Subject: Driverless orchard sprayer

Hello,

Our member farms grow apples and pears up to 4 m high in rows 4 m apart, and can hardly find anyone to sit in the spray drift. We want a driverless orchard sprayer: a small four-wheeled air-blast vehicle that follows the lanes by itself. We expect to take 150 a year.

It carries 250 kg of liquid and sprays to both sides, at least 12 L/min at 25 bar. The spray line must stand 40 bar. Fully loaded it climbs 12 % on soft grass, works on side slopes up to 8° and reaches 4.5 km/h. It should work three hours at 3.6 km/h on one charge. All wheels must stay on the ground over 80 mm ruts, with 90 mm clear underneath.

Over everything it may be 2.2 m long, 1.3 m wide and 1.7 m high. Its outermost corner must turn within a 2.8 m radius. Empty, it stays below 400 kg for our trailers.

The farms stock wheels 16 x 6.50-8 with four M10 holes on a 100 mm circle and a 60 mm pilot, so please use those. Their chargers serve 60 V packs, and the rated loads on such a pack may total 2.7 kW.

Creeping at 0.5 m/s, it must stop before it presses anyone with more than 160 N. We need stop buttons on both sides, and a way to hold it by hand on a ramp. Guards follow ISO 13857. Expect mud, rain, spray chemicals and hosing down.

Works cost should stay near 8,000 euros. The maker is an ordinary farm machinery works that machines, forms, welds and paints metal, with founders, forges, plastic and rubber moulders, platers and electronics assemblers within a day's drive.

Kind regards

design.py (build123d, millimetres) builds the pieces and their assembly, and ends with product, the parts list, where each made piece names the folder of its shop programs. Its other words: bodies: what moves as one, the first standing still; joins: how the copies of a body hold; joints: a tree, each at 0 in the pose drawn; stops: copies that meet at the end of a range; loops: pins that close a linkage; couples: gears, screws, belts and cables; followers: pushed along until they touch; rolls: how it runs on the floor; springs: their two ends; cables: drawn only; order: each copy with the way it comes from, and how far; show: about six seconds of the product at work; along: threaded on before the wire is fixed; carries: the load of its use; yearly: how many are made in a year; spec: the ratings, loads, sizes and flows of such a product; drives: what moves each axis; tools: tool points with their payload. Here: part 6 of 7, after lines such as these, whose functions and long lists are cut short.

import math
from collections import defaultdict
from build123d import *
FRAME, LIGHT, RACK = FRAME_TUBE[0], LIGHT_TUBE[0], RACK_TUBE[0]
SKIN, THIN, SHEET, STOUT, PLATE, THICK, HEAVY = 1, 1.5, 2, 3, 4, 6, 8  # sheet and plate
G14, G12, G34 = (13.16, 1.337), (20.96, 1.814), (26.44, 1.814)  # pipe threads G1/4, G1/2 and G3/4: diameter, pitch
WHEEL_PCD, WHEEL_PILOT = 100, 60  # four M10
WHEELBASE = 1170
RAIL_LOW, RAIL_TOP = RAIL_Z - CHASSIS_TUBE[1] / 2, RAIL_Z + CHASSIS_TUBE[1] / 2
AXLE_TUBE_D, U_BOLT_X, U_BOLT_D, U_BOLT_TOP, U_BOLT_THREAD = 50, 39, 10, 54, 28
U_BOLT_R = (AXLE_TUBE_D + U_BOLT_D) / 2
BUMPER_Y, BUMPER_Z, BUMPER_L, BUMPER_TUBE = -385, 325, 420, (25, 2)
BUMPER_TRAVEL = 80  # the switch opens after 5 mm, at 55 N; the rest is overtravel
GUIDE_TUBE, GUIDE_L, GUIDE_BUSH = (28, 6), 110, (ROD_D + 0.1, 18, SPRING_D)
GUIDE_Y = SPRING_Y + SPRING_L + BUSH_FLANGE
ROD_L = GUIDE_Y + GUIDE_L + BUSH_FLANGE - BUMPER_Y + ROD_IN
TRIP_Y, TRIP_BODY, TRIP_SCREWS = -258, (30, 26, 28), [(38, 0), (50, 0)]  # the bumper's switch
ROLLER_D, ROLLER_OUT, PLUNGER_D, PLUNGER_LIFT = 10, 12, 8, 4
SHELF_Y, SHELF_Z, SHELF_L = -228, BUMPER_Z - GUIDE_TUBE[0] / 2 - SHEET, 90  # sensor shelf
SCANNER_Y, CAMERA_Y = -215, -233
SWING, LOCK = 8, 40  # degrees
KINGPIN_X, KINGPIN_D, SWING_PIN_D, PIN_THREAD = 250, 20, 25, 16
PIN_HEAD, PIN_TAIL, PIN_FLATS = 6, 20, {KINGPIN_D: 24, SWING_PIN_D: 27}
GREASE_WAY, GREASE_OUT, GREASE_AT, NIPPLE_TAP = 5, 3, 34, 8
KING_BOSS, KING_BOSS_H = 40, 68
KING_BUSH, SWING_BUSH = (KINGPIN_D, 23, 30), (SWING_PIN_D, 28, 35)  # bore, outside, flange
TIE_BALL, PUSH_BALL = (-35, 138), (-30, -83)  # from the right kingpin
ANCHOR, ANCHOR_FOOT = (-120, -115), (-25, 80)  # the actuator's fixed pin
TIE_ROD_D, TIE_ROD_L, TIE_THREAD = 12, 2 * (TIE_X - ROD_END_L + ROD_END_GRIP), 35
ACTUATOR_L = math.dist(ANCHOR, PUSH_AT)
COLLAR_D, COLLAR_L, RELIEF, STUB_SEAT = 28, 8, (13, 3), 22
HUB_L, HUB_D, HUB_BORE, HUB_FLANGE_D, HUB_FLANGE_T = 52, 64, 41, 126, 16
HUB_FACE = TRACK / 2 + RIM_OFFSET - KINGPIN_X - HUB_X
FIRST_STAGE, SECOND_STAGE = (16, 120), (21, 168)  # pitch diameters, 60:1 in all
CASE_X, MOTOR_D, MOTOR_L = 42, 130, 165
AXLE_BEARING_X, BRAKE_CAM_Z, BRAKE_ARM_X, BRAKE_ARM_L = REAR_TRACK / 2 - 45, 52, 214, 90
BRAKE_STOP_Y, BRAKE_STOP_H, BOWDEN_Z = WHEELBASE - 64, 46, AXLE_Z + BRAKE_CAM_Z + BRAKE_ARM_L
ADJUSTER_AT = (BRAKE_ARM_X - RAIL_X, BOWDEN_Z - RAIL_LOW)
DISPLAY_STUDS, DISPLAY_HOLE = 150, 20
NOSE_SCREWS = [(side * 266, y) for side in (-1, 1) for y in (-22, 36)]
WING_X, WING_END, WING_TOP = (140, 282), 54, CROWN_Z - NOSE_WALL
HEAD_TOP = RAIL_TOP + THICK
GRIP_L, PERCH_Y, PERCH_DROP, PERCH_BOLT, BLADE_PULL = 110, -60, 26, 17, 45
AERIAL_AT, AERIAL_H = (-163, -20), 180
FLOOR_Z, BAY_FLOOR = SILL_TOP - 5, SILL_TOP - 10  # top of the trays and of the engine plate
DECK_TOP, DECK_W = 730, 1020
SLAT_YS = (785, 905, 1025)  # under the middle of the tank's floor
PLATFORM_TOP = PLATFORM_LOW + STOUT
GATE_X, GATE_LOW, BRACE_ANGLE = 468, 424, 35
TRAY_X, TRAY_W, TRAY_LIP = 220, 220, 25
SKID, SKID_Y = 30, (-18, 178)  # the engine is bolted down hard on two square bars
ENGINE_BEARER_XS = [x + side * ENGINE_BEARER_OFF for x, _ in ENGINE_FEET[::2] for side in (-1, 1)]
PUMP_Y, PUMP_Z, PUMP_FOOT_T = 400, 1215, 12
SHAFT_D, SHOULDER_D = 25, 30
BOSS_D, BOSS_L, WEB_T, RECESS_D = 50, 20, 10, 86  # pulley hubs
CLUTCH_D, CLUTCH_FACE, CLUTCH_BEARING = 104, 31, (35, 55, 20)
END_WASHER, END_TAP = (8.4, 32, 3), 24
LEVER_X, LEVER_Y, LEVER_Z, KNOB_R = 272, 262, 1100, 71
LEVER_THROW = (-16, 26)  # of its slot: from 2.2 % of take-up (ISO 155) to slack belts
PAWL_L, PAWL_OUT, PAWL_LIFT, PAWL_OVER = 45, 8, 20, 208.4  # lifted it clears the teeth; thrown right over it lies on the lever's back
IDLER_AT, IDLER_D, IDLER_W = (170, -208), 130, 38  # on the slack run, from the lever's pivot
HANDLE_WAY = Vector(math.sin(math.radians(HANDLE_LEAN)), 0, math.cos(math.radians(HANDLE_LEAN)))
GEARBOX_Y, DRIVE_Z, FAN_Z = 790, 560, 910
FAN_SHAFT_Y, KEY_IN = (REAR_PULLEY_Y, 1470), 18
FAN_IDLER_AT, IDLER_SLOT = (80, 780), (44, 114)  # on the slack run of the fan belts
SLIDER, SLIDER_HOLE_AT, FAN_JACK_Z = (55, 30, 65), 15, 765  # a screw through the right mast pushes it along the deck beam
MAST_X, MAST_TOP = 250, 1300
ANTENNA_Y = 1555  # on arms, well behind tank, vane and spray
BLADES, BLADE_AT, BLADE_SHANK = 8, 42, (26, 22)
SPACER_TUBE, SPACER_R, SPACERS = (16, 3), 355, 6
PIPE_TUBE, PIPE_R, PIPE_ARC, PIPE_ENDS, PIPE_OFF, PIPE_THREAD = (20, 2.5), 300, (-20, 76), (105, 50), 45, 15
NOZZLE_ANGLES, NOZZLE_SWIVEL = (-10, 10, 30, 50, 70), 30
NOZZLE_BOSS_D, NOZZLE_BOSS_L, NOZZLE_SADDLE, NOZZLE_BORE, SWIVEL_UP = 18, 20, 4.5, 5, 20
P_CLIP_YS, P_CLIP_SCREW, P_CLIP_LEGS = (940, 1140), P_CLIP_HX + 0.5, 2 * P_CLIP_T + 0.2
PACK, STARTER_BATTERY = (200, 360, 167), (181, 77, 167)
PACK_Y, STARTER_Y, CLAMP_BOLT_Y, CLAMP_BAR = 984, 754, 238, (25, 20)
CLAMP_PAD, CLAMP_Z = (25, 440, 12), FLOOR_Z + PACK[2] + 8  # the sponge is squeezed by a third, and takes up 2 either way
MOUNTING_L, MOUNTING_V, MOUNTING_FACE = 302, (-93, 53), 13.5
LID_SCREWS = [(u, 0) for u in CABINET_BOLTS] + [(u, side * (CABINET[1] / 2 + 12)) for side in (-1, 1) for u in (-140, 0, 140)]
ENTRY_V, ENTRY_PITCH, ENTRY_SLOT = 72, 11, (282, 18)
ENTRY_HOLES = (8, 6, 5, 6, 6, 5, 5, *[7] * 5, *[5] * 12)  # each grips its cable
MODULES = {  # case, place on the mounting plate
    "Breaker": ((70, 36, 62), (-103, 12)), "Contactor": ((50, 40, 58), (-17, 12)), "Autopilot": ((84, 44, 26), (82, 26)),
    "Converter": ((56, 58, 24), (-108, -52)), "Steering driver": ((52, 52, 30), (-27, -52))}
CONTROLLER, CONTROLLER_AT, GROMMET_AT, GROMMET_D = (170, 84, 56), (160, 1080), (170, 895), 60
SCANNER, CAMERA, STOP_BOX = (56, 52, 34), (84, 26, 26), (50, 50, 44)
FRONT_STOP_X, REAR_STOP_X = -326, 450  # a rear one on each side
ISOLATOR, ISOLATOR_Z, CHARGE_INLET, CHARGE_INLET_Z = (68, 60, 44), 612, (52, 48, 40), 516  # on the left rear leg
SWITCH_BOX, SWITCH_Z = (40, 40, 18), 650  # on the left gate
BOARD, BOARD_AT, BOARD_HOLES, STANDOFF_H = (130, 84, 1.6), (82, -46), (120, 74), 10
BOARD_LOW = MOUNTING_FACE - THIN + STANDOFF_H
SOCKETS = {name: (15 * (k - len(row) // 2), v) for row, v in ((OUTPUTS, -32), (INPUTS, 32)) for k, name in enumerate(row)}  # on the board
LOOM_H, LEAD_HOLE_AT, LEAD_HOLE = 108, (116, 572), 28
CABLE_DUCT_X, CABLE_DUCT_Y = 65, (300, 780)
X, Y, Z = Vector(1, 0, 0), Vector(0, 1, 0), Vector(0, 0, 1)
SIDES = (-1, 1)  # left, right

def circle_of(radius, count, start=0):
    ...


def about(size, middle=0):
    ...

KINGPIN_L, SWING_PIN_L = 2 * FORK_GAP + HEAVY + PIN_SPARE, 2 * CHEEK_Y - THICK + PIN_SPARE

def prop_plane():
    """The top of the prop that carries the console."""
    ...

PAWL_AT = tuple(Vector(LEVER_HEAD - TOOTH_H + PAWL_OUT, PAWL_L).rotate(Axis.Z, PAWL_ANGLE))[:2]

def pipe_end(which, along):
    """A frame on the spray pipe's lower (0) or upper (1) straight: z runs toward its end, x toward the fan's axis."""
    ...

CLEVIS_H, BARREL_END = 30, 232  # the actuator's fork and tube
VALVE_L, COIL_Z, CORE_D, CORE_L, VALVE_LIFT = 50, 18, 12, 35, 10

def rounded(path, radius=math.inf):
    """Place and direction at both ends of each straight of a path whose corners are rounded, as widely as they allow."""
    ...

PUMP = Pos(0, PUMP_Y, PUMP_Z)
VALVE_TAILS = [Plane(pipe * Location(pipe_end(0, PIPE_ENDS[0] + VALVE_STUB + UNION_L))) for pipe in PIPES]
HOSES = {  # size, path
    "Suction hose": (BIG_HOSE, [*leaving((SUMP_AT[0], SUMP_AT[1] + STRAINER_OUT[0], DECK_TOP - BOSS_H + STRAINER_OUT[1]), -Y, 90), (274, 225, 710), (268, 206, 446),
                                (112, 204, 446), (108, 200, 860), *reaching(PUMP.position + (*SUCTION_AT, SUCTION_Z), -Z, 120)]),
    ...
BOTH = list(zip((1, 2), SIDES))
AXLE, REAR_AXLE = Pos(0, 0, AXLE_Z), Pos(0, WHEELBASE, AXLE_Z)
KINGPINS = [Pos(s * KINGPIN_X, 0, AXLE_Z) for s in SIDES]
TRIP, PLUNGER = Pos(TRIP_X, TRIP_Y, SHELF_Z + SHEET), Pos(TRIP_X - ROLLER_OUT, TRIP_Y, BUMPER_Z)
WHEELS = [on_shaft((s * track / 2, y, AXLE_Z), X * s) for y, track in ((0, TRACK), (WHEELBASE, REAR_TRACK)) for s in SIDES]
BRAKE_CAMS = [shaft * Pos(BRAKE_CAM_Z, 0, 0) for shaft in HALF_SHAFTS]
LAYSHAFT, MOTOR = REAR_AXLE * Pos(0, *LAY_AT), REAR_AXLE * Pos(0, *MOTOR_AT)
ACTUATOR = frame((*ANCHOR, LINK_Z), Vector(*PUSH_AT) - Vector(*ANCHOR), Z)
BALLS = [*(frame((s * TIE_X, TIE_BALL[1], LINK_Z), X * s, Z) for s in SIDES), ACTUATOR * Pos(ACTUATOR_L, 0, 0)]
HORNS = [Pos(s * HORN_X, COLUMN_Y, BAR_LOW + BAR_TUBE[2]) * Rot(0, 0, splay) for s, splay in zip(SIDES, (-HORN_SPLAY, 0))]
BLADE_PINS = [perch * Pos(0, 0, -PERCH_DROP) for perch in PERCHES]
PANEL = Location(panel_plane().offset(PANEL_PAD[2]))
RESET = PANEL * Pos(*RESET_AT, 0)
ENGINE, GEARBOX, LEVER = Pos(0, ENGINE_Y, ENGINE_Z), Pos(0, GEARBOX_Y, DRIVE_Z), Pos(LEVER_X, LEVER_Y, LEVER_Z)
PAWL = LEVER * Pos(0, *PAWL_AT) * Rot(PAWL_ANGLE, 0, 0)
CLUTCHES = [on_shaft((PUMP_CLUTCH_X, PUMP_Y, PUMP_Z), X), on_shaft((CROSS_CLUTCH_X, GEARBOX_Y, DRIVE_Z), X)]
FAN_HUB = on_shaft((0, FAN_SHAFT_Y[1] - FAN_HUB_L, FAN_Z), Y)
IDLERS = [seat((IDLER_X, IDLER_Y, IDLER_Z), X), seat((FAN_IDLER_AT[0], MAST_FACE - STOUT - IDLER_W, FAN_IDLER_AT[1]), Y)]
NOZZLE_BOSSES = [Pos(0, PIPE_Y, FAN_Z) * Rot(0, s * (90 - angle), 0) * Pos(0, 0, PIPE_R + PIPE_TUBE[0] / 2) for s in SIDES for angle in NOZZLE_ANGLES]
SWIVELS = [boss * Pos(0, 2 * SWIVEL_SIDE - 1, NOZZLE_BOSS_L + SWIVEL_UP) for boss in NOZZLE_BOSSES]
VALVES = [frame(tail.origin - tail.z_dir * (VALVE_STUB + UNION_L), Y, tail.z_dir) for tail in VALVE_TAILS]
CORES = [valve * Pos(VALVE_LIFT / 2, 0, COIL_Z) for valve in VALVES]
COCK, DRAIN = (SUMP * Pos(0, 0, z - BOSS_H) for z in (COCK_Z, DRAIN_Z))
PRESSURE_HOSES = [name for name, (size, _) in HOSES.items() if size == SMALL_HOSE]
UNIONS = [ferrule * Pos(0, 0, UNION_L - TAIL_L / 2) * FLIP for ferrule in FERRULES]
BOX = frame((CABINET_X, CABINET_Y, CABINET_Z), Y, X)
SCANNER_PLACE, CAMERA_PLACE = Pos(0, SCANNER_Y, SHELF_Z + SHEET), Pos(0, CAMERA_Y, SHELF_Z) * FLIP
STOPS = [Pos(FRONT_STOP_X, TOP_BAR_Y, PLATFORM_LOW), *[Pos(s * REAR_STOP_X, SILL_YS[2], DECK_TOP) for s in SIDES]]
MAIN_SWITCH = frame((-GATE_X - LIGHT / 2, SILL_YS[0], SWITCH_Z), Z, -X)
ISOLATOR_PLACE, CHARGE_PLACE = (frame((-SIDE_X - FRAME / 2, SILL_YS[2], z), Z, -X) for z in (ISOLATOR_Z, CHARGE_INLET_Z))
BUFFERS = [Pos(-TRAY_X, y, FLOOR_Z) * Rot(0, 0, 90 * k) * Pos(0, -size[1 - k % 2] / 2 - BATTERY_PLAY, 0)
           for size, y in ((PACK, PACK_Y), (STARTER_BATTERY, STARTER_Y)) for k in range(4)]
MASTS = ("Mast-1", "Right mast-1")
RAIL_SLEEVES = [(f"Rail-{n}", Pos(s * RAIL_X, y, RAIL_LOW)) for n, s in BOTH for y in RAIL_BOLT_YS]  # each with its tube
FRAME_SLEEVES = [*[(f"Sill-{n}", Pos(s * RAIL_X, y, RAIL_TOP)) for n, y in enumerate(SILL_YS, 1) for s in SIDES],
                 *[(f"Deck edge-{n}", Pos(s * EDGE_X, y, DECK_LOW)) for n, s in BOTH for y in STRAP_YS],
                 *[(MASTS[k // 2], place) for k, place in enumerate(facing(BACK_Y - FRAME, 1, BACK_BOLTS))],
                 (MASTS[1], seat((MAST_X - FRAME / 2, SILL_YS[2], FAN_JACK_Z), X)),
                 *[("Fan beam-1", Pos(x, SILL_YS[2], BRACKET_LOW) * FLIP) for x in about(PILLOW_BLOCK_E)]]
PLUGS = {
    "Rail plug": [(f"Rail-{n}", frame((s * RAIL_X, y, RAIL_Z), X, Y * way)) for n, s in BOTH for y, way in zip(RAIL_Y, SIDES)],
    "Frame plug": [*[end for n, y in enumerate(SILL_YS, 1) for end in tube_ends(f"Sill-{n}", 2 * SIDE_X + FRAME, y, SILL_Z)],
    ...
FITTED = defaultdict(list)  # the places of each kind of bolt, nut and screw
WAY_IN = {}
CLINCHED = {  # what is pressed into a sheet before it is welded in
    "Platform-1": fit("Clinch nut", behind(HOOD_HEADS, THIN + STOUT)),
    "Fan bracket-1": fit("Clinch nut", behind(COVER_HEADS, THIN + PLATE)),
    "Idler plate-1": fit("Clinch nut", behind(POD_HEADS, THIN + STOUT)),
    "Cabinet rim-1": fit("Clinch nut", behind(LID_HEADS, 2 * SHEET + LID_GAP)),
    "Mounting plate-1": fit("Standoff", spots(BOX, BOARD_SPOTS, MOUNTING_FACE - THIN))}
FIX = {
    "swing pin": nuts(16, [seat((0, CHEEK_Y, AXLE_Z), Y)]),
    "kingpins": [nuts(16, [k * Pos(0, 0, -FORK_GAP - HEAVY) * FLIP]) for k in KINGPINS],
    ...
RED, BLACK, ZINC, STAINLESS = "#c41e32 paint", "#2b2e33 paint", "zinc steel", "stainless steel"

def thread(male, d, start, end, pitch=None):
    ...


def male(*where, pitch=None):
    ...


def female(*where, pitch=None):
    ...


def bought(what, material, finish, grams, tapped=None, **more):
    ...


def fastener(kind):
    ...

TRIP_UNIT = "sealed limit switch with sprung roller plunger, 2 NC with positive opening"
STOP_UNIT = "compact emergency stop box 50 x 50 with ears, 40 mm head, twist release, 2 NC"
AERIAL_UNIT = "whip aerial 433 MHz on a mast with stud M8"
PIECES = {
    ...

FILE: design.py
    "Steering driver": bought("H-bridge motor driver 24 V 30 A", "aluminium", "blue paint", 120),
    "Traction controller": bought("brushless motor controller 60 V, 70 A peak", "aluminium", "aluminium", 1300),
    "Cable entry": bought("multi-cable grommet strip with strain relief, 24 holes", "rubber EPDM", "black rubber", 40),
    "Tray grommet": bought("rubber grommet for a 60 mm hole", "rubber EPDM", "black rubber", 7),
    "Platform grommet": bought("rubber grommet for a 28 mm hole", "rubber EPDM", "black rubber", 3.5),
    "Stop box": bought(STOP_UNIT, "PC", "black plastic", 110),
    "Stop button": bought(STOP_UNIT, "PA6", "red plastic", 20),
    "Display": bought("display and key panel 12 V 3 W, CAN", "PC", "#1a1e26 plastic", 200, male(Z, 6, (0, -14), *[(x, 0) for x in about(DISPLAY_STUDS)])),
    "Scanner": bought("laser scanner 12 V 3 W, with a guarded field on two relay contacts", "PC", "black plastic", 170),
    "Stereo camera": bought("stereo camera 5 V 2 W", "aluminium", "dark grey paint", 80),
    "Bumper switch": bought(TRIP_UNIT, "zinc", "black paint", 90),
    "Switch plunger": bought(TRIP_UNIT, "stainless steel", STAINLESS, 14),
    "Marker post": bought("flexible corner marker, stud M8", "steel and rubber", "black rubber", 70, male(Z, 8, (0, -BUMPER_TUBE[0] - 12))),
    "Aerial base": bought(AERIAL_UNIT, "glass fibre", "white plastic", 150, male(Z, 8, (0, -16))),
    "Aerial whip": bought(AERIAL_UNIT, "glass fibre", "grey plastic", 50),
    "Antenna": bought("satellite antenna 76 mm, stud M8", "ASA", "white plastic", 140, male(Z, 8, (0, -THICK))),
    **{kind: fastener(kind) for kind in FITTED if " M" in kind},
}

FAN_SHAFT_L = FAN_SHAFT_Y[1] - FAN_SHAFT_Y[0]
STUB_END = COLLAR_L + HUB_L + PIN_TAIL + 3
MADE_THREADS = {
    "Kingpin": male(Z, PIN_THREAD, (KINGPIN_L + 4, KINGPIN_L + HEAVY + PIN_TAIL)),
    "Swing pin": male(Z, PIN_THREAD, (SWING_PIN_L + 4, SWING_PIN_L + THICK + PIN_TAIL)) + female(Z, 6, (-PIN_HEAD, NIPPLE_TAP - PIN_HEAD)),
    "Stub axle": male(Z, PIN_THREAD, (STUB_END - PIN_TAIL - 3, STUB_END)),
    "Kingpin boss": female(Y, 6, (-KING_BOSS / 2, -KING_BUSH[1] / 2)),
    "Hub": female(Z, 10, (HUB_FACE, HUB_FACE - HUB_FLANGE_T), *circle_of(WHEEL_PCD / 2, 4)),
    "Tie rod": male(Z, 12, (TIE_THREAD, 0)) + male(Z, 12, (TIE_ROD_L - TIE_THREAD, TIE_ROD_L)),
    "U-bolt": male(Z, U_BOLT_D, (U_BOLT_TOP - U_BOLT_THREAD, U_BOLT_TOP), (0, -U_BOLT_R), (0, U_BOLT_R)),
    "Head plate": female(Z, 6, (WING_TOP - RAIL_TOP, WING_TOP - HEAD_TOP), *NOSE_SCREWS),
    "Mast cap": female(Z, 8, (THICK, 0)),
    "Lever stand": female(X, 8, (0, -HEAVY), (0, 0), (0, KNOB_R), PAWL_AT),
    "Drive pulley": female(Y, 8, (BOSS_D / 2, SHAFT_D / 2), (0, BOSS_L / 2)),
    "Fan pulley": female(Y, 8, (BOSS_D / 2, SHAFT_D / 2), (0, BOSS_L / 2)),
    "Bumper rod": female(Z, 8, (ROD_L, ROD_L - END_TAP)),
    "Jack lug": female(Y, 10, (HEAVY, 0), (0, SKID / 2)),
    "Idler slider": female(Y, 10, (0, SLIDER[1]), (0, FAN_IDLER_AT[1] - DECK_TOP)),
    "Fan shaft": female(X, 8, (FAN_SHAFT_L, FAN_SHAFT_L - END_TAP)),
    "Nozzle boss": female(Z, G14[0], (NOZZLE_BOSS_L, 4), pitch=G14[1]),
    "Spray pipe": [thread(True, PIPE_TUBE[0], pipe_end(0, PIPE_ENDS[0] - PIPE_THREAD).origin, pipe_end(0, PIPE_ENDS[0]).origin, 1.5)],
    "Brake stop": female(Y, 8, about(HEAVY), ADJUSTER_AT),
}
for piece, cut in MADE_THREADS.items():
    PIECES[piece]["threads"] = cut


# ================================================================ order of assembly
def some(piece, *numbers):
    return [f"{piece}-{n}" for n in numbers]


def every(piece, count):
    return some(piece, *range(1, count + 1))


def one(*pieces):
    return [f"{piece}-1" for piece in pieces]


def put(names, way=None, travel=120):
    names = [names] if isinstance(names, str) else names
    return {"put": names, "from": list(way), "travel": travel} if way else {"put": names}


def carry(names, *moves):
    return {**put(names), "path": [list(move) for move in moves]}


def lay(names, how="threaded"):
    return {**put(names), "in_place": how}


def tighten(names, further=0):
    """Steps for fasteners: those of one kind that come the same way go in together; those with a way of their own length, one by one."""
    sets = defaultdict(list)
    for name in names:
        sets[name.rpartition("-")[0], tuple(round(v, 4) for v in WAY_IN[name]), further and name].append(name)
    return [put(batch, way, further + (int(kind.rpartition("x")[2]) + 2 if "x" in kind else 26)) for (kind, way, _), batch in sets.items()]


def group(name, *steps):
    return {"group": name, "steps": list(steps)}


WELDS = []  # MIG fillet welds on steel; TIG on thin sheet, the spray pipes and the air cone; 309L filler on the bumper's rods


def weldment(name, first, *members):
    """A group that is welded up in a jig; each member is a copy, the way it comes, and the copies it is welded to."""
    WELDS.extend([copy, other, "weld"] for copy, _, *others in members for other in others)
    return group(name, put(first), *[step for copy, way, *_ in members for step in offered(copy, way)])


def offered(copy, way):
    """The steps that bring a member into the jig, with what is clinched into it."""
    if copy not in CLINCHED:
        return [put(copy, way, 60)]
    pressed = [put(insert, WAY_IN[insert] * (-1 if insert.startswith("Standoff") else 1), 20) for insert in CLINCHED[copy]]
    return [group(f"clinched {copy}", put(copy), *pressed), put(f"@clinched {copy}", way, 60)]


def inserted(piece, fittings):
    """Each copy with the way it comes and the tube it goes into."""
    return [(f"{piece}-{n}", Plane(place).z_dir, tube) for n, (tube, place) in enumerate(fittings, 1)]


PLUGGED = [copy for piece, ends in PLUGS.items() for copy in inserted(piece, ends)]
CHASSIS = weldment(
    "chassis", "Rail-1",
    *[(c, X, "Rail-1") for c in every("Cross member", 4)], ("Rail-2", X, *every("Cross member", 4)),
    ("Front cheek-1", -Z, "Cross member-1"), ("Rear cheek-1", -Z, "Cross member-2"), ("Cable duct-1", -Z, "Cross member-3"),
    *[m for n, s in BOTH for m in [(f"Swing stop-{n}", -Z, f"Rail-{n}"), (f"Pedestal-{n}", -Z, f"Rail-{n}"), (f"Axle pad-{n}", -Z, f"Pedestal-{n}"),
                                   (f"Bumper arm-{n}", -Y, "Cross member-1"), (f"Bumper guide-{n}", -Y, f"Bumper arm-{n}"), (f"Brake stop-{n}", -Z, f"Rail-{n}"),
                                   (f"Cheek gusset-{n}", -Z, "Rear cheek-1", "Cross member-2")]],
    ("Nose prop-1", Z, "Cross member-1"),
    *inserted("Rail sleeve", RAIL_SLEEVES), ("Sensor shelf-1", -Z, *every("Bumper arm", 2)))
BEAM = weldment("beam", "Swing beam-1", ("Swing boss-1", Y, "Swing beam-1"), *[(f"Kingpin boss-{n}", X * s, "Swing beam-1") for n, s in BOTH], ("Anchor plate-1", -Y, "Swing beam-1"),
                *[(c, Y, "Swing beam-1") for c in every("Lock stop", 2)])
BUMPER_BAR = weldment("bumper bar", "Bumper-1", *[(c, Y, "Bumper-1") for c in [*every("Spring seat", 2), *every("Bumper rod", 2), "Striker-1"]])
KNUCKLES = one("Left knuckle", "Right knuckle")

RED_FRAME = weldment(
    "red frame", "Sill-1",
    *[(c, Y, "Sill-1") for c in every("Side sill", 2)], ("Sill-2", Y, *every("Side sill", 2)),
    ("Engine plate-1", Z, "Sill-1", "Sill-2", *every("Side sill", 2)), ("Jack lug-1", Z, "Engine plate-1"), ("Battery tray-1", Y, "Sill-2"), ("Cabinet tray-1", Y, "Sill-2"),
    *[(c, -Z, "Engine plate-1", "Sill-1", "Sill-2") for c in every("Engine bearer", len(ENGINE_BEARER_XS))],
    ("Sill-3", Y, "Battery tray-1", "Cabinet tray-1"), ("Drive bed-1", Z, "Sill-2", "Sill-3"), ("Battery fence-1", Z, "Battery tray-1"),
    *[(c, Z, "Sill-2") for c in every("Leg", 2)], ("Leg-3", Z, "Sill-3"), ("Switch leg-1", Z, "Sill-3"),
    ("Front deck beam-1", Z, "Leg-1", "Leg-2"), ("Rear deck beam-1", Z, "Leg-3", "Switch leg-1"),
    *[(c, Z, "Front deck beam-1", "Rear deck beam-1") for c in every("Bearer", 2) + every("Side bearer", 2) + every("Deck edge", 2)],
    *[(c, Z, *every("Bearer", 2)) for c in every("Slat", len(SLAT_YS))], ("Belt wall-1", X, "Bearer-2", "Drive bed-1"),
    *[m for n, mast in enumerate(MASTS, 1) for m in [(mast, Z, "Rear deck beam-1"), (f"Antenna arm-{n}", Y, mast), (f"Mast cap-{n}", Z, f"Antenna arm-{n}"),
                                                     (f"Post-{n}", Z, f"Side sill-{n}")]],
    ("Fan beam-1", Y, *MASTS), ("Fan bracket-1", Z, "Fan beam-1"), *[(c, Z, "Fan bracket-1") for c in every("Block stop", 4)],
    ("Hoop-1", Z, *every("Side sill", 2)), ("Hoop rail-1", Y, "Hoop-1"), ("Top bar-1", Z, *every("Post", 2)),
    *[(c, Z, "Top bar-1", "Hoop-1") for c in every("Joist", 3)], ("Bulkhead-1", -Y, "Hoop-1", "Joist-2"), ("Heat shield-1", -Y, "Bulkhead-1"),
    ("Platform-1", Z, "Top bar-1", "Hoop-1", *every("Joist", 3)), ("Lever stand-1", Z, "Platform-1"), ("Hood apron-1", Z, "Platform-1"),
    ("Side screen-1", X, "Post-2", "Bulkhead-1", "Platform-1"),
    *[m for n, s in BOTH for m in [(f"Gate rail-{n}", X * s, "Front deck beam-1"), (f"Gate post-{n}", X * s, f"Gate rail-{n}"),
                                   (f"Gate brace-{n}", -Z, f"Gate post-{n}", f"Side sill-{n}"), (f"Gate stile-{n}", -Z, "Front deck beam-1"),
                                   *[(c, Y, f"Leg-{n}", f"Gate stile-{n}") for c in some("Rung", 2 * n - 1, 2 * n)]]],
    *inserted("Frame sleeve", FRAME_SLEEVES), ("Tail plate-1", Y, "Drive bed-1", "Rear deck beam-1"), ("Idler plate-1", -Y, "Rear deck beam-1", "Fan beam-1"),
    *[(c, -Y, mast) for c, mast in zip(every("Tank rail arm", 4), 2 * MASTS)], *[(f"Tank rail-{n}", -Y, *some("Tank rail arm", 2 * n - 1, 2 * n)) for n in (1, 2)],
    ("Tank stop-1", Z, "Front deck beam-1"), ("Rack shelf-1", Z, "Gate rail-2"), *[(c, Z, "Rack shelf-1") for c in every("Rack post", 2)],
    ("Rack rail-1", Z, *every("Rack post", 2)), *[(c, Z, "Rack rail-1", "Platform-1") for c in every("Rack rod", 2)])
HANDLEBAR = weldment(
    "handlebar", "Head plate-1", ("Column-1", Z, "Head plate-1"), ("Handlebar-1", Z, "Column-1"), *[(c, Z, "Handlebar-1") for c in every("Horn", 2)],
    ("Stay-1", Z, "Head plate-1", "Handlebar-1"), ("Guard rail-1", -Y, "Handlebar-1"))
CABINET_SHELL = weldment("cabinet shell", "Cabinet-1", ("Mounting plate-1", X, "Cabinet-1"), *[(f"Cabinet end-{n}", Y * s, "Cabinet-1") for n, s in BOTH],
                         ("Cabinet rim-1", X, "Cabinet-1", *every("Cabinet end", 2)))
TRANSAXLE_PARTS = [*one("Transaxle case", "Differential", "Layshaft", "Motor stator", "Motor rotor", "Motor brake"),
                   *[c for piece in ("Half shaft", "Brake arm", "Axle bearing", "Axle seal", "Motor bearing") for c in every(piece, 2)]]
ENGINE_PARTS = one("Engine block", "Engine cowl", "Fuel tank", "Air cleaner", "Silencer", "Silencer guard", "Engine switch", "Crankshaft")
PUMP_PARTS = one("Pump crankcase", "Pump crank", "Pump head", "Air chamber", "Regulator knob", "Relief lever", "Cock handle")
PRESSURE_ENDS = list(enumerate([name for name in one(*PRESSURE_HOSES) for _ in SIDES], 1))
CLIPPED = list(enumerate([name for name in one("Link hose", "Right pressure hose") for _ in P_CLIP_YS], 1))
HOSE_BANDS = [
    *[[f"Hose clip-{n}", name, "clamp"] for n, name in enumerate(one("Suction hose", "Suction hose", "Return hose", "Return hose", "Agitator hose"), 1)],
    *[[f"Ferrule-{n}", name, "crimp"] for n, name in PRESSURE_ENDS]]


def bearing(n):
    return [f"Hub bearing inner-{n}", f"Hub bearing outer-{n}"]


def rod_end(n):
    return [f"Rod end-{n}", f"Rod end ball-{n}"]


def pillow_block(n):
    return [f"Pillow block {part}-{n}" for part in ("housing", "outer ring", "inner ring")]


def front_corner(n, s):
    """Knuckle, kingpin and hub of one side."""
    return [weldment(f"knuckle {n}", KNUCKLES[n - 1], (f"Stub axle-{n}", X * s, KNUCKLES[n - 1])), put(f"@knuckle {n}", X * s),
            put(some("Kingpin shim", 2 * n - 1, 2 * n), -Y, 45), put(f"Kingpin-{n}", Z), *tighten(FIX["kingpins"][n - 1]),
            group(f"hub {n}", put(f"Hub-{n}"), put(bearing(2 * n - 1), X * -s, 30), put(f"Bearing spacer-{n}", X * s, 60), put(bearing(2 * n), X * s, 30)),
            put(f"@hub {n}", X * s), *tighten(FIX["hubs"][n - 1])]


def clutch(n, pulley):
    return [put(f"Key-{n + 1}", Z, 10), put([f"Clutch {part}-{n}" for part in ("field", "rotor", "armature", "bearing")], X, 62), *tighten(FIX["clutch tabs"][n - 1]),
            put(f"End washer-{n + 1}", X, 20), *tighten(FIX["shaft ends"][n]), put(pulley, X, 30), *tighten(FIX["clutch pulleys"][n - 1])]


def jack_bolt(name):
    """Its lock nut is run on first."""
    bolt, nut = FIX[name][:2]
    return group(name, put(bolt), put(nut, -WAY_IN[nut], 170))


def spray_bar(n):
    """One pipe with its bosses, nozzles and valve."""
    pipe, numbers = f"Spray pipe-{n}", range(5 * n - 4, 5 * n + 1)
    out = {k: Plane(NOZZLE_BOSSES[k - 1]).z_dir for k in numbers}
    welded = weldment(f"pipe {n}", pipe, *[(f"Nozzle boss-{k}", out[k], pipe) for k in numbers], (f"Pipe cap-{n}", Y, pipe),
                      *[(c, -Y, pipe) for c in some("Pipe lug", 2 * n - 1, 2 * n)])
    welded["steps"] += [*[put([f"Nozzle body-{k}", f"Nozzle head-{k}"], out[k], 20) for k in numbers], put([f"Section valve-{n}", f"Valve core-{n}"], VALVE_TAILS[n - 1].z_dir, 20)]
    return [welded, put(f"@pipe {n}", Y)]


# Pipe threads go in with thread sealant, set screws and shoulder screws with thread locker.
# Pulleys sit flush with their shaft ends. The duct is centred on the blades with 5 mm gauges before its nuts are tightened.
ORDER = [
    CHASSIS, put("@chassis"),
    RED_FRAME, put("@red frame", Z), *tighten(FIX["frame"], 2),
    group("front axle", BEAM, put("@beam"), put("Swing bush-1", -Y, 30), put("Swing bush-2", Y, 30), put(some("Kingpin bush", 1, 3), -Z, 30),
          put(some("Kingpin bush", 2, 4), Z, 30), put(every("Grease nipple", 2), -Y, 20)),
    put("@front axle", -Z), put(every("Swing shim", 2), -Z, 60), put("Swing pin-1", -Y, 130), *tighten(FIX["swing pin"]), put("Grease nipple-3", -Y, 20),
    *front_corner(1, -1), *front_corner(2, 1), put(every("Ball spacer", 3), Z, 20),
    group("tie rod", put("Tie rod-1"), *[step for n, s in BOTH for step in (put(f"Jam nut-{n}", X * s, 40), put(rod_end(n), X * s, 30))]), put("@tie rod", Y),
    group("actuator", put(one("Actuator body", "Actuator rod")), put(rod_end(3), Plane(ACTUATOR).x_dir, 30)), put("@actuator", -Y),
    put(every("Cap screw", 3), Z, 52), *tighten([nut for _, nut in FIX["balls"]]), put("Anchor bolt-1", Z, 50), *tighten(FIX["anchor"]),
    carry(one("Gearbox case", "Gearbox input", "Gearbox output"), Z * 5, X * -680), *tighten(FIX["gearbox"]), *clutch(2, "Gearbox pulley-1"),
    put("Key-4", Z, 10), put("Coupling hub-1", Y, 50), put("Set screw-1", X, 20), put("Coupling spider-1", Y, 30), put(every("Riser", 2), Z),
    group("drive shaft", put("Drive shaft-1"), put(pillow_block(2), Y, 130), put(pillow_block(1), -Y), put(some("Key", 5, 6), Z, 10),
          put("Drive pulley-1", Y, 70), put("Set screw-3", X, 20), put("Coupling hub-2", -Y, 50), put("Set screw-2", -X, 20)),
    carry("@drive shaft", Y * 19, Z * 60, Y * -40, X * -100, Y * -40, X * -500), *tighten(FIX["drive blocks"][:4]), *tighten(FIX["drive blocks"][4:], 200),
    put(TRANSAXLE_PARTS, -Z, 200), put(every("U-bolt", 4), -Z), *tighten(FIX["u-bolts"]),
    *[step for n, nut in enumerate(FIX["adjusters"], 1) for step in (group(f"adjuster {n}", put(f"Cable adjuster-{n}"), put(nut, Y, 26)), put(f"@adjuster {n}", -Y, 20))],
    group("engine", put(ENGINE_PARTS), put("Exhaust pipe-1", -X, 30)),
    jack_bolt("engine jack"), carry("@engine jack", Y * 34, Z * 60, Y * -700), *[carry(skid, Z * 20, Y * -700) for skid in every("Engine skid", 2)],
    carry("@engine", Z * 32, Y * -300, Z * 50, Y * -400), *[carry(bolt, Z * -62, X * -8, Z * -22, X * -22, Z * -58) for bolt in FIX["engine"][:4]], *tighten(FIX["engine"][4:], -6),
    put("Key-1", Z, 10), put("Engine pulley-1", X, 80), put("End washer-1", X, 20), *tighten(FIX["shaft ends"][0]),
    group("pump", put(PUMP_PARTS), put(one("Gauge case", "Gauge dial"), -Y, 30), carry("Pressure sensor-1", Z * 12, Y * 40, X * -200), *clutch(1, "Pump pulley-1")),
    put("@pump", Z), *tighten(FIX["pump"], 20),
    lay(every("Cross belt", 2), "wound"), lay(every("Pump belt", 2), "wound"),  # all belts are endless, and are looped on while slack
    weldment("lever", "Tension lever-1", ("Lever handle-1", X, "Tension lever-1")), carry("@lever", Vector(0, *IDLER_AT) * -1.1),
    put("Pivot shim-1", X, 10), put("Pivot screw-1", X, 30), put("Clamp knob-1", X, 30),
    put("Pawl-1", X, 30), put("Pivot shim-2", X, 10), put("Pivot screw-2", X, 30),
    put("Lever grip-1", HANDLE_WAY), carry(one("Idler", "Idler sleeve"), X * -70, Z * 60, Y * -400), put("Idler spacer-1", -Y), put(FIX["idler"][1], -Y), put(FIX["idler"][0], -X, 112),
    weldment("hood", "Hood-1", ("Hood side-1", X, "Hood-1"), ("Hood inner side-1", -X, "Hood-1")), carry("@hood", Z * 100, Y * 7, Z * 230), *tighten(FIX["hood"]),
    carry("Belt guard-1", Z * 10, Y * -450), *tighten(FIX["guard"], 12),
    group("fan shaft", put("Fan shaft-1"), put(pillow_block(3), -Y), put(pillow_block(4), Y, 140), put(some("Key", 7, 8), Z, 10),
          put("Fan pulley-1", -Y, 70), put("Set screw-4", X, 20)),
    put("@fan shaft", Z), *tighten(FIX["fan blocks"]), lay(every("Fan belt", 2), "wound"),
    put("Idler slider-1", Y), carry(["Idler-2", "Idler sleeve-2"], X * 35, Z * 16, X * 250), *tighten(FIX["fan idler"]),
    put(FIX["fan jack"][2], Y), jack_bolt("fan jack"), put("@fan jack", X, 160),
    put("Fan belt cover-1", Z, 600), *tighten(FIX["cover"]), put("Idler cover-1", X, 220), *tighten(FIX["idler cover"]),
    put("Pulley shield-1", X, 350), *tighten(FIX["shield"]),
    weldment("deflector", "Back plate-1", ("Air cone-1", Y, "Back plate-1")),
    group("back plate", put("@deflector"), put("Vane-1", -Y), *tighten(FIX["vane"]), *spray_bar(1), *spray_bar(2), *tighten(FIX["pipes"]),
          *tighten(FIX["duct"][:SPACERS])),
    put("@back plate", Y, 260), *tighten(FIX["back plate"], 2),
    put(every("Duct spacer", SPACERS), Y, 150),
    weldment("duct", "Duct-1", ("Outlet ring-1", -Y, "Duct-1"), ("Inlet ring-1", Y, "Duct-1"), ("Outlet blank-1", -Y, "Outlet ring-1")),
    put("@duct", Y, 200), *tighten(FIX["duct"][SPACERS:]),
    put(["Fan hub-1", *every("Fan blade", BLADES)], Y, 220),
    put("End washer-4", Y, 20), *tighten(FIX["shaft ends"][3]),
    put("Fan grille-1", Y), *tighten(FIX["grille"], 5),
    put(every("Battery buffer", len(BUFFERS)), Z, 20), carry(one("Traction battery", "Starter battery"), Z * 8, X * -450),
    group("battery clamp", put("Battery clamp-1"), put("Battery pad-1", -Z, 10)), carry("@battery clamp", Z * 8, X * -320), *tighten(FIX["batteries"]),
    put("Tray grommet-1", Z, 20), put("Platform grommet-1", Z, 20), put("Traction controller-1", X, 420), *tighten(FIX["controller"]),
    group("cabinet", CABINET_SHELL, put("@cabinet shell"), put("Cable entry-1", -X, 20), put(one(*MODULES), X, 130), *tighten(FIX["modules"]),
          put("Switching board-1", X, 130), *tighten(FIX["board"])),
    put("@cabinet", X, 320), carry(FIX["cabinet"][0], Z * 30, Y * -30, X * 350), carry(FIX["cabinet"][1], Z * 30, Y * 400), *tighten(FIX["cabinet"][2:], 100),
    put("Cabinet gasket-1", X), put(every("Lid washer", len(LID_SCREWS)), X, 10),
    put("Cabinet lid-1", X), *tighten(FIX["lid"]),
    put(every("Antenna", 2), Z, 20), *[put([f"Stop box-{n}", f"Stop button-{n}"], Z) for n in (1, 2, 3)], *tighten(FIX["stops"]),
    put(one("Main switch", "Main switch knob"), -X), put(one("Isolator", "Isolator knob"), -X), put("Charge inlet-1", -X), *tighten(FIX["switches"]),
    HANDLEBAR, carry("@handlebar", Y * -15, Z * 140, Y * -300), *tighten(FIX["handlebar"]),
    group("tank", put("Tank-1"), put("Filler neck-1", Z, 20), put(every("Sump boss", 2), -Z, 20), put("Return fitting-1", -Y, 50), put("Sensor boss-1", X, 40),
          put("Level sensor-1", X, 30), put(one("Strainer", "Suction cock", "Drain cock"), -Z, 30), put("Agitator jet-1", -Z, 60)),
    put("@tank", Z, 900), *tighten(FIX["strap locks"]),
    *[step for n in (1, 2) for step in (weldment(f"strap {n}", f"Strap-{n}", *[(f"Strap lug-{2 * n + k - 2}", X * s, f"Strap-{n}") for k, s in BOTH]), put(f"@strap {n}", Z, 800))],
    *tighten(FIX["straps"]),
    *[put(f"Hose union-{n}", Plane(union).z_dir, 20) for n, union in enumerate(UNIONS, 1)],  # they come crimped to their hoses
    lay(one(*HOSES)), *[{**put(band), "along": name} for band, name, _ in HOSE_BANDS],
    *[{**put([f"P-clip band-{n}", f"P-clip liner-{n}"]), "along": name} for n, name in CLIPPED], *tighten(FIX["p-clips"], 2),
    put("Basket-1", Z, 180), put("Lid seal-1", Z, 20), put("Tank lid-1", Z, 50),
    *[step for n, horn in enumerate(HORNS, 1) for step in (put([f"Brake perch-{n}", f"Brake lever-{n}"], -Plane(horn).y_dir, 150), put(f"Hand grip-{n}", -Plane(horn).y_dir))],
    *tighten(FIX["perches"]), group("bumper", BUMPER_BAR, put("@bumper bar"), put(every("Bumper spring", 2), Y, 230)),
    put(one("Aerial base", "Aerial whip"), Z, 30), *tighten(FIX["aerial"]), put("Scanner-1", Z), put("Stereo camera-1", -Z, 40), *tighten(FIX["sensors"]),
    put(one("Bumper switch", "Switch plunger"), Z), *tighten(FIX["trip"]), put(some("Guide bush", 1, 2), -Y, 30), *[carry(bush, Y * 30, Z * -65) for bush in some("Guide bush", 3, 4)],
    put("@bumper", -Y, 240), *[carry(copy, Y * 24, Z * -65) for copy in every("Stop washer", 2) + FIX["bumper"]], *[put(copy, way, 12) for copy, way, _ in PLUGGED],
    put("Prop pad-1", prop_plane().z_dir, 12), group("nose", put("Nose-1"), put("Display-1", Plane(PANEL).z_dir, 30), *tighten(FIX["display"]),
                                                     put("Reset switch-1", Plane(PANEL).z_dir, 30), put("Reset nut-1", -Plane(PANEL).z_dir, 26)),
    carry("@nose", Z * 30, Y * -40, Z * 55, Y * -450), *tighten(FIX["nose"]),
    put("Marker post-1", Z, 50), *tighten(FIX["marker"]),
    *[step for n, wheel in enumerate(WHEELS, 1) for step in (put([f"Tyre-{n}", f"Rim-{n}"], Plane(wheel).z_dir, 200), *tighten(FIX["wheels"][n - 1]))],
]

JOINS = [
    *WELDS,
    *[[fitting, "Tank-1", "weld"] for fitting in one("Filler neck", "Return fitting", "Sensor boss") + every("Sump boss", 2)],  # spin welds
    *[[bush, "Swing boss-1", "press"] for bush in every("Swing bush", 2)],
    *[[bush, guide, "press"] for bush, guide in zip(every("Guide bush", 4), 2 * every("Bumper guide", 2))],
    *[[f"Kingpin bush-{n}", f"Kingpin boss-{(n + 1) // 2}", "press"] for n in range(1, 5)],
    *[[f"Hub bearing outer-{n}", f"Hub-{(n + 1) // 2}", "press"] for n in range(1, 5)],
    *[[insert, sheet, "press"] for sheet, inserts in CLINCHED.items() for insert in inserts],
    ["Exhaust pipe-1", "Silencer-1", "weld"],  # with 309L filler
    ["Prop pad-1", "Nose prop-1", "press"],
    ["Battery pad-1", "Battery clamp-1", "glue"], ["Cabinet gasket-1", "Cabinet rim-1", "glue"],  # these and the buffers are self-adhesive
    *[[buffer, "Battery fence-1", "glue"] for buffer in every("Battery buffer", len(BUFFERS))],
    *[[f"{piece}-{n}", f"Horn-{n}", how] for n in (1, 2) for piece, how in (("Hand grip", "press"), ("Brake perch", "clamp"))],
    *[[handle, "Pump head-1", "press"] for handle in one("Relief lever", "Cock handle")],
    ["Gauge dial-1", "Gauge case-1", "crimp"], ["Lever grip-1", "Lever handle-1", "press"], ["Cable entry-1", "Cabinet-1", "snap"], ["Tray grommet-1", "Cabinet tray-1", "snap"], ["Platform grommet-1", "Platform-1", "snap"],
    *[[copy, tube, "press"] for copy, _, tube in PLUGGED],
    *HOSE_BANDS, *[[f"P-clip liner-{n}", name, "clamp"] for n, name in CLIPPED],
    *[[f"{name}-1", tail, "press"] for name, *tails in (("Suction hose", "Strainer-1", "Pump head-1"), ("Return hose", "Pump head-1", "Return fitting-1"),
                                                        ("Agitator hose", "Return fitting-1")) for tail in tails],
    *[[name, f"Hose union-{n}", "crimp"] for n, name in PRESSURE_ENDS],
]

# ================================================================ motion
HANDS = ("left", "right")
BODIES = {
    "frame": one("Rail"),
    "beam": [*one("Swing beam", "Swing boss", "Anchor plate"), *every("Kingpin boss", 2), *every("Swing bush", 2), *every("Kingpin bush", 4), *every("Grease nipple", 2),
             *every("Lock stop", 2), *every("Swing shim", 2), *every("Kingpin shim", 4)],
    "bumper": [*one("Bumper", "Striker", "Marker post"), *[c for piece in ("Bumper rod", "Spring seat", "Stop washer", "Bumper plug") for c in every(piece, 2)],
               *FIX["bumper"], *FIX["marker"]],
    "tie rod": ["Tie rod-1", *every("Jam nut", 2), *every("Rod end", 2)],
    "actuator": ["Actuator body-1", "Anchor bolt-1", *FIX["anchor"]],
    "actuator rod": ["Actuator rod-1", "Rod end-3"],
    "differential": one("Differential"), "layshaft": one("Layshaft"), "motor rotor": one("Motor rotor"),
    "crankshaft": [*one("Crankshaft", "Engine pulley", "Key", "End washer"), *FIX["shaft ends"][0]],
    "pump crank": [*one("Pump crank", "Clutch rotor"), "Key-2", "End washer-2", *FIX["shaft ends"][1]],
    "pump pulley": [*one("Pump pulley", "Clutch armature", "Clutch bearing"), *FIX["clutch pulleys"][0]],
    "gearbox input": ["Gearbox input-1", "Clutch rotor-2", "Key-3", "End washer-3", *FIX["shaft ends"][2]],
    "gearbox pulley": ["Gearbox pulley-1", "Clutch armature-2", "Clutch bearing-2", *FIX["clutch pulleys"][1]],
    "drive shaft": [*one("Gearbox output", "Coupling spider", "Drive shaft", "Drive pulley"), *every("Coupling hub", 2), *some("Key", 4, 5, 6), *every("Set screw", 3),
                    *every("Pillow block inner ring", 2)],
    "fan": [*one("Fan shaft", "Fan pulley", "Fan hub"), *every("Fan blade", BLADES), *some("Key", 7, 8), "Set screw-4",
            *some("Pillow block inner ring", 3, 4), "End washer-4", *FIX["shaft ends"][3]],
    "tension lever": [*one("Tension lever", "Lever handle", "Lever grip", "Idler sleeve", "Idler spacer", "Pivot shim"), *FIX["idler"]],
    "pawl": ["Pawl-1", "Pivot shim-2"],
    "idler": one("Idler"), "fan idler": ["Idler-2"],
    **{piece.lower(): one(piece) for piece in ("Suction cock", "Drain cock", "Switch plunger", "Main switch knob", "Isolator knob")},
    **{f"nozzle {n}": [f"Nozzle head-{n}"] for n in range(1, len(SWIVELS) + 1)},
}
for k, hand in enumerate(HANDS):
    n = k + 1
    BODIES[f"{hand} knuckle"] = [KNUCKLES[k], f"Stub axle-{n}", f"Kingpin-{n}", f"Bearing spacer-{n}", f"Rod end ball-{n}", f"Ball spacer-{n}",
                                 *some("Hub bearing inner", 2 * n - 1, 2 * n), *FIX["kingpins"][k], *FIX["hubs"][k], *FIX["balls"][k]]
    BODIES[f"{hand} front wheel"] = [f"Hub-{n}", f"Tyre-{n}", f"Rim-{n}", *some("Hub bearing outer", 2 * n - 1, 2 * n), *FIX["wheels"][k]]
    BODIES[f"{hand} rear wheel"] = [f"Half shaft-{n}", f"Tyre-{n + 2}", f"Rim-{n + 2}", *FIX["wheels"][k + 2]]
    BODIES[f"{hand} brake lever"] = [f"Brake lever-{n}"]
    BODIES[f"{hand} brake cam"] = [f"Brake arm-{n}"]
    BODIES[f"{hand} valve"] = [f"Valve core-{n}"]
BODIES["right knuckle"] += ["Rod end ball-3", "Ball spacer-3", *FIX["balls"][2]]


def hinge(name, on, moves, place, axis, limits=None, **more):
    return {"name": name, "type": "hinge", "on": on, "moves": moves, "at": list(place.position), "axis": list(axis), **({"range": list(limits)} if limits else {}), **more}


def stroke(angle):
    """The actuator's travel that turns the right knuckle by an angle."""
    ball = Vector(KINGPIN_X, 0) + Vector(*PUSH_BALL).rotate(Axis.Z, angle)
    return math.trunc(10 * ((ball - Vector(*ANCHOR)).length - ACTUATOR_L)) / 10


OUTER_LOCK = 31.5  # the outer wheel's angle when the inner one is at full lock
STROKE = (stroke(-OUTER_LOCK), stroke(LOCK))  # the actuator's end switches are set here
JOINTS = [
    hinge("axle swing", "frame", "beam", AXLE, Y, (-SWING, SWING)),
    *[hinge(f"{hand} kingpin", "beam", f"{hand} knuckle", KINGPINS[k], Z, limits) for k, (hand, limits) in enumerate(zip(HANDS, ((-LOCK, OUTER_LOCK), (-OUTER_LOCK, LOCK))))],
    hinge("tie rod", "left knuckle", "tie rod", BALLS[0], Z),
    hinge("actuator pivot", "beam", "actuator", ACTUATOR, Z),
    {**hinge("steering", "actuator", "actuator rod", ACTUATOR * Pos(BARREL_END, 0, 0), Plane(ACTUATOR).x_dir, STROKE), "type": "slide"},
    *[hinge(f"{hand} front wheel", f"{hand} knuckle", f"{hand} front wheel", WHEELS[k], X) for k, hand in enumerate(HANDS)],
    *[hinge(f"{hand} rear wheel", "frame", f"{hand} rear wheel", WHEELS[k + 2], X) for k, hand in enumerate(HANDS)],
    hinge("differential", "frame", "differential", REAR_AXLE, X),
    hinge("layshaft", "frame", "layshaft", LAYSHAFT, X),
    hinge("motor rotor", "frame", "motor rotor", MOTOR, X),
    hinge("engine", "frame", "crankshaft", ENGINE, X),
    hinge("pump", "frame", "pump crank", PUMP, X),
    hinge("gearbox input", "frame", "gearbox input", GEARBOX, X),
    *[hinge(name, shaft, pulley, CLUTCHES[n - 1] * Pos(0, 0, CLUTCH_FACE + WEB_T), X, holds_by=[f"Clutch rotor-{n}", f"Clutch armature-{n}"])
      for n, name, shaft, pulley in ((1, "pump clutch", "pump crank", "pump pulley"), (2, "fan clutch", "gearbox input", "gearbox pulley"))],
    hinge("drive shaft", "frame", "drive shaft", GEARBOX, Y),
    hinge("fan", "frame", "fan", FAN_HUB, Y),
    # new belts are taut at 0; as they stretch, the lever follows them to the end of its slot
    hinge("belt tension", "frame", "tension lever", LEVER, X, (0, LEVER_THROW[1]), holds_by=one("Pawl", "Tension lever"), after={"pawl": PAWL_LIFT}),
    hinge("pawl", "frame", "pawl", PAWL, X, (0, PAWL_OVER), holds_by="hand"),
    hinge("idler", "tension lever", "idler", IDLERS[0], X),
    hinge("fan idler", "frame", "fan idler", IDLERS[1], Y),
    *[hinge(f"{hand} brake lever", "frame", f"{hand} brake lever", pin, -Plane(pin).x_dir, (0, BLADE_PULL), holds_by="hand") for hand, pin in zip(HANDS, BLADE_PINS)],
    *[hinge(f"{hand} brake cam", "frame", f"{hand} brake cam", cam * Pos(0, 0, AXLE_BEARING_X + 26), X) for hand, cam in zip(HANDS, BRAKE_CAMS)],  # the shoes stop them at 10 degrees
    hinge("suction cock", "frame", "suction cock", COCK, X, (0, 90), holds_by=one("Strainer", "Suction cock")),
    hinge("drain cock", "frame", "drain cock", DRAIN, X, (0, 90), holds_by=one("Strainer", "Drain cock")),
    hinge("main switch", "frame", "main switch knob", MAIN_SWITCH * Pos(0, 0, SWITCH_BOX[2]), X, (0, 90), holds_by=one("Main switch", "Main switch knob")),
    hinge("isolator", "frame", "isolator knob", ISOLATOR_PLACE * Pos(0, 0, ISOLATOR[2]), X, (0, 90), holds_by=one("Isolator", "Isolator knob")),
    {**hinge("bumper", "frame", "bumper", Pos(0, GUIDE_Y + GUIDE_L / 2, BUMPER_Z), Y, (0, BUMPER_TRAVEL)), "type": "slide"},
    {**hinge("bumper switch", "frame", "switch plunger", PLUNGER, X, (0, PLUNGER_LIFT + 2)), "type": "slide"},
    *[{**hinge(f"{hand} valve", "frame", f"{hand} valve", core, Y, (-VALVE_LIFT, 0)), "type": "slide"} for hand, core in zip(HANDS, CORES)],
    *[hinge(f"nozzle {n}", "frame", f"nozzle {n}", swivel, Y, (-NOZZLE_SWIVEL, NOZZLE_SWIVEL), holds_by=[f"Nozzle body-{n}", f"Nozzle head-{n}"]) for n, swivel in enumerate(SWIVELS, 1)],
]
COUPLES = [
    # in a bend the differential lets the rear wheels turn at different speeds
    *[{"follows": f"{hand} rear wheel", "drive": "differential", "ratio": 1, "between": [f"Half shaft-{n}", "Differential-1"], "unit": True} for n, hand in enumerate(HANDS, 1)],
    {"follows": "layshaft", "drive": "differential", "ratio": -SECOND_STAGE[1] / SECOND_STAGE[0], "between": one("Layshaft", "Differential"), "unit": True},
    {"follows": "motor rotor", "drive": "layshaft", "ratio": -FIRST_STAGE[1] / FIRST_STAGE[0], "between": one("Motor rotor", "Layshaft"), "unit": True},
    {"follows": "pump", "drive": "engine", "between": one("Pump pulley", "Engine pulley"), "belt": "Pump belt-1"},
    {"follows": "gearbox input", "drive": "engine", "between": one("Gearbox pulley", "Engine pulley"), "belt": "Cross belt-1"},
    {"follows": "drive shaft", "drive": "gearbox input", "ratio": -1, "between": one("Gearbox output", "Gearbox input"), "unit": True},
    {"follows": "fan", "drive": "drive shaft", "between": one("Fan pulley", "Drive pulley"), "belt": "Fan belt-1"},
    *[{"follows": f"{hand} brake cam", "drive": f"{hand} brake lever", "ratio": 20 / BRAKE_ARM_L, "cable": True} for hand in HANDS],
]


# ================================================================ wiring
def cable(d, *path, finish="black rubber", start_on="frame", end_on="frame", loop=False):
    """A cable through the corners of a path, in bends of five diameters where there is room."""
    through = [["frame", list(at), list(way)] for at, way in rounded(path, 5 * d)]
    through[0][0], through[-1][0] = start_on, end_on
    if loop:
        del through[-2]
    return {"d": d, "finish": finish, "through": through}


def in_box(u, v, w):
    return (BOX * Pos(u, v, w)).position


def plug(name, along=0, across=0):
    """A socket of the board or of a module, and the loom over it."""
    if name in SOCKETS:
        u, v, w = BOARD_AT[0] + SOCKETS[name][0], BOARD_AT[1] + SOCKETS[name][1], BOARD_LOW + BOARD[2]
    else:
        size, at = MODULES[name]
        u, v, w = at[0] + along, at[1] + across, MOUNTING_FACE + size[2]
    return [in_box(u, v, w), in_box(u, v, LOOM_H)]


def link(d, start, end, **more):
    return cable(d, *start, *end[::-1], **more)


def entry(hole, x):
    """Out of the cabinet through one hole of the entry strip, as far as x."""
    inside = in_box((hole - len(ENTRY_HOLES) // 2) * ENTRY_PITCH, ENTRY_V, LOOM_H)
    return [inside, (x, inside.Y, inside.Z)]


def forward(hole, place=None):
    """Down through the tray, along the cable duct and up onto the head plate, at its place in the bundle."""
    row, column = divmod(place or hole, 3)
    dx, dz = (column - 1) * 9, row * 10
    (x, y), lane, z = GROMMET_AT, CABLE_DUCT_X + dx, RAIL_LOW - 10 - dz
    return [*entry(hole, x + dx), (x + dx, y - 16 + dz, 490 + 4 * dz), (x + dx, y - 16 + dz, z), (lane, CABLE_DUCT_Y[1] + 40, z), (lane, 214 - dz, z), (lane, 214 - dz, HEAD_TOP + 14 + dz)]


def upward(hole, dx):
    """Under the deck, up the bulkhead and through the platform."""
    x, y = LEAD_HOLE_AT[0] + dx, LEAD_HOLE_AT[1]
    return [*entry(hole, x), (x, 960, 670), (x, y, 670), (x, y, PLATFORM_TOP + 30)]


def across(hole, x, y):
    """To the left side, under the rear deck beam."""
    return [*entry(hole, x), (x, y, 670), (-200, y, 670)]


def on(place, *at):
    return (place * Pos(*at)).position


def to_switch(y, dz):
    """Over the batteries and along the left gate to the main switch."""
    side = on(MAIN_SWITCH, dz, SWITCH_BOX[1] / 2, SWITCH_BOX[2] / 2)
    return [(-250, y, OVER_CLAMP), (-310, y, 640 + dz), (-460, y, 640 + dz), (-GATE_X, 600, 680 + dz), (-GATE_X, 400, 680 + dz), side + Y * 50, side]


def to_leg(y, place, size, dz):
    """Over the pack and down to a unit on the left rear leg."""
    side = on(place, dz, -size[1] / 2, size[2] / 2)
    return [(side.X, y, OVER_CLAMP), (side.X, y + 50, side.Z), side]


def to_motor(x, y=912):
    """From the controller down through the tray."""
    return [(x - 10, 995, 497), (x, y, 497), (x, y, MOTOR_TOP + 40), (x, MOTOR_Y, MOTOR_TOP + 40), (x, MOTOR_Y, MOTOR_TOP)]


def to_antenna(s):
    """Up a mast and along its arm."""
    mast, arm, z = s * (MAST_X - 24), s * (MAST_X - 14), MAST_TOP - RACK / 2
    return [(mast, 1194, 670), (mast, 1194, z), (mast, 1250, z), (arm, 1300, z), (arm, ANTENNA_Y - 100, z), (arm, ANTENNA_Y - 60, z + 19), (s * MAST_X, ANTENNA_Y - 14, z + 19)]


def bowden(k, s):
    """From the nipple in a hand lever to the arm of its drum brake."""
    pin, x, z = BLADE_PINS[k], s * BRAKE_ARM_X, BOWDEN_Z
    return cable(5, on(pin, 0, 8, -18), on(pin, 0, 28, -18), on(pin, 0, 28, -120), (s * 362, 110, 760), (s * 330, 170, 520), (s * 300, 190, 405), (x, 300, 405),
                 (x, WHEELBASE - 250, 405), (x, WHEELBASE - 120, z), (x, WHEELBASE - 7, z), start_on=f"{HANDS[k]} brake lever", end_on=f"{HANDS[k]} brake cam")


PLUS = {"finish": "red rubber"}
POLE_X, POLE_Z, MOTOR_TOP = 76 - TRAY_X, FLOOR_Z + PACK[2] + 8, MOTOR.position.Z + MOTOR_D / 2 - 3
MOTOR_Y, OVER_CLAMP, SCANNER_Z, CAMERA_Z = MOTOR.position.Y, CLAMP_Z + CLAMP_BAR[1] + 16, SHELF_Z + 18, SHELF_Z - CAMERA[2] / 2
CABLES = [
    # 60 V and 24 V
    cable(7, (-162, PACK_Y + 10, POLE_Z + 8), (-162, PACK_Y + 10, OVER_CLAMP), *to_leg(1090, ISOLATOR_PLACE, ISOLATOR, 14), **PLUS),
    cable(7, *plug("Breaker", -26, 8), *entry(9, 150), (-60, 950, POLE_Z), (-130, 945, OVER_CLAMP), *to_leg(1000, ISOLATOR_PLACE, ISOLATOR, -14), **PLUS),
    cable(7, (-162, PACK_Y - 10, POLE_Z + 8), (-162, PACK_Y - 10, OVER_CLAMP + 10), (-260, 955, OVER_CLAMP + 10), *to_leg(950, CHARGE_PLACE, CHARGE_INLET, 0)),
    cable(7, *plug("Breaker", 26, 8), *entry(10, 150), (-80, PACK_Y + 9, POLE_Z), (POLE_X, PACK_Y + 9, POLE_Z)),
    link(7, plug("Breaker", -26, -8), plug("Contactor", -15, -10), **PLUS),
    cable(7, *plug("Contactor", 15, -10), *entry(8, 176), (176, 955, 490), (176, 995, 490), **PLUS),
    cable(7, *plug("Breaker", 26, -8), *entry(7, 135), (135, 955, 490), (135, 995, 490)),
    *[cable(7, *to_motor(x), finish="orange rubber") for x in (162, 170, 178)],  # motor phases
    cable(5, *to_motor(154, 905)),  # Hall sensors
    link(7, plug("Contactor", -15, 10), plug("Converter", -14), **PLUS),
    link(7, plug("Breaker", 12, -8), plug("Converter", 0, -16)),
    link(7, plug("Converter", 14), plug("Steering driver", -14, -12)),
    cable(8, *plug("Steering driver", -14, 12), *forward(0), (20, 60, 438), (20, -160, 438), on(ACTUATOR, 126, -49, 80), on(ACTUATOR, 126, -49, 27), end_on="actuator", loop=True),
    # 12 V
    cable(7, (-162, STARTER_Y, POLE_Z + 8), (-162, STARTER_Y, OVER_CLAMP), *to_switch(STARTER_Y, 5)),
    cable(7, *plug("supply"), *entry(11, 100), (100, 900, 650), (-80, 790, OVER_CLAMP), *to_switch(790, -5)),
    cable(8, (-152, STARTER_Y - 20, POLE_Z), (-152, 696, POLE_Z), (-152, 696, 470), (-152, 202, 470), (-152, 202, 598), **PLUS),  # starter
    cable(8, (-170, STARTER_Y - 20, POLE_Z), (-170, 696, POLE_Z), (-170, 696, 487), (-170, 507, 487)),  # engine earth
    link(5, plug("contactor"), plug("Contactor", 15, 10)),
    link(6, plug("autopilot"), plug("Autopilot", -35, -14)),
    cable(6, *plug("engine"), *forward(3), (-250, 204, 480), (-250, 204, 573)),
    cable(5, *plug("brake"), *entry(6, 186), (186, 903, 490), (186, 903, 326), (-54, 903, 326), (-54, MOTOR_Y, 326), on(MOTOR, -54, 0, 51)),
    cable(5, *plug("fan clutch"), *entry(12, 108), (108, 900, DRIVE_Z), (108, GEARBOX_Y + 50, DRIVE_Z)),
    cable(5, *plug("pump clutch"), *upward(13, 6), (146, 500, 1120), (146, 490, PUMP_Z), (146, PUMP_Y + 50, PUMP_Z)),
    cable(5, *plug("right valve"), *entry(18, 186), (186, 1210, 530), (200, 1334, 530), on(VALVES[1], 46, 0, 100), on(VALVES[1], 46, 0, 36)),
    cable(5, *plug("left valve"), *entry(19, 180), (180, 1228, 520), (-190, 1228, 520), (-200, 1334, 530), on(VALVES[0], 46, 0, 100), on(VALVES[0], 46, 0, 36)),
    # stop loop
    cable(5, *plug("front stop"), *upward(15, -6), (-90, 560, 1082), (-190, 240, 1082), on(STOPS[0], 0, 60, 16), on(STOPS[0], 0, STOP_BOX[1] / 2, 16)),
    cable(5, *plug("rear stop"), *across(22, 160, 1226), (-260, 1160, 662), (-REAR_STOP_X, 1160, 655), on(STOPS[1], 0, -60, 16), on(STOPS[1], 0, -STOP_BOX[1] / 2, 16)),
    cable(5, on(STOPS[1], 14, -STOP_BOX[1] / 2, 6), on(STOPS[1], 14, -98, 6), on(STOPS[2], 0, -98, 6), on(STOPS[2], 0, -STOP_BOX[1] / 2, 6)),
    cable(5, *plug("bumper"), *forward(2), (74, -60, 438), (38, -150, 438), (38, -160, SCANNER_Z + 6), (38, TRIP_Y - 4, SCANNER_Z + 6), on(TRIP, TRIP_BODY[0], -4, 22)),

    cable(4, on(TRIP, TRIP_BODY[0], 8, 12), (44, TRIP_Y + 8, SCANNER_Z - 4), (44, SCANNER_Y, SCANNER_Z - 4), on(SCANNER_PLACE, SCANNER[0] / 2, 0, 12)),
    cable(5, *plug("reset"), *forward(23, 6), (56, 80, 466), (-60, -20, 466), on(RESET, 0, 0, -60), on(RESET, 0, 0, -26)),
    # signals
    link(5, plug("Autopilot", -21, -14), plug("Steering driver", 14)),
    cable(5, *plug("Autopilot", -7, -14), *entry(16, 123), (123, 1075, FLOOR_Z + CONTROLLER[2])),
    cable(6, *plug("Autopilot", 7, -14), *forward(4), (65, -60, 448), on(PANEL, 0, 0, -70), on(PANEL, 0, 0, -16)),
    cable(6, *plug("Autopilot", 21, -14), *forward(1), (65, -50, 438), (0, -120, 438), (0, -140, SCANNER_Z), on(SCANNER_PLACE, 0, SCANNER[1] / 2, 16)),
    cable(4, on(SCANNER_PLACE, -16, SCANNER[1] / 2, 16), (-16, -160, SCANNER_Z), (-16, -160, CAMERA_Z), (-16, CAMERA_Y + CAMERA[1] / 2, CAMERA_Z)),  # on to the camera
    cable(5, *plug("Autopilot", 35, -14), *forward(5), (74, 60, 456), (-60, 60, 456), (AERIAL_AT[0], 60, 484), (AERIAL_AT[0], AERIAL_AT[1] + 9, 484)),
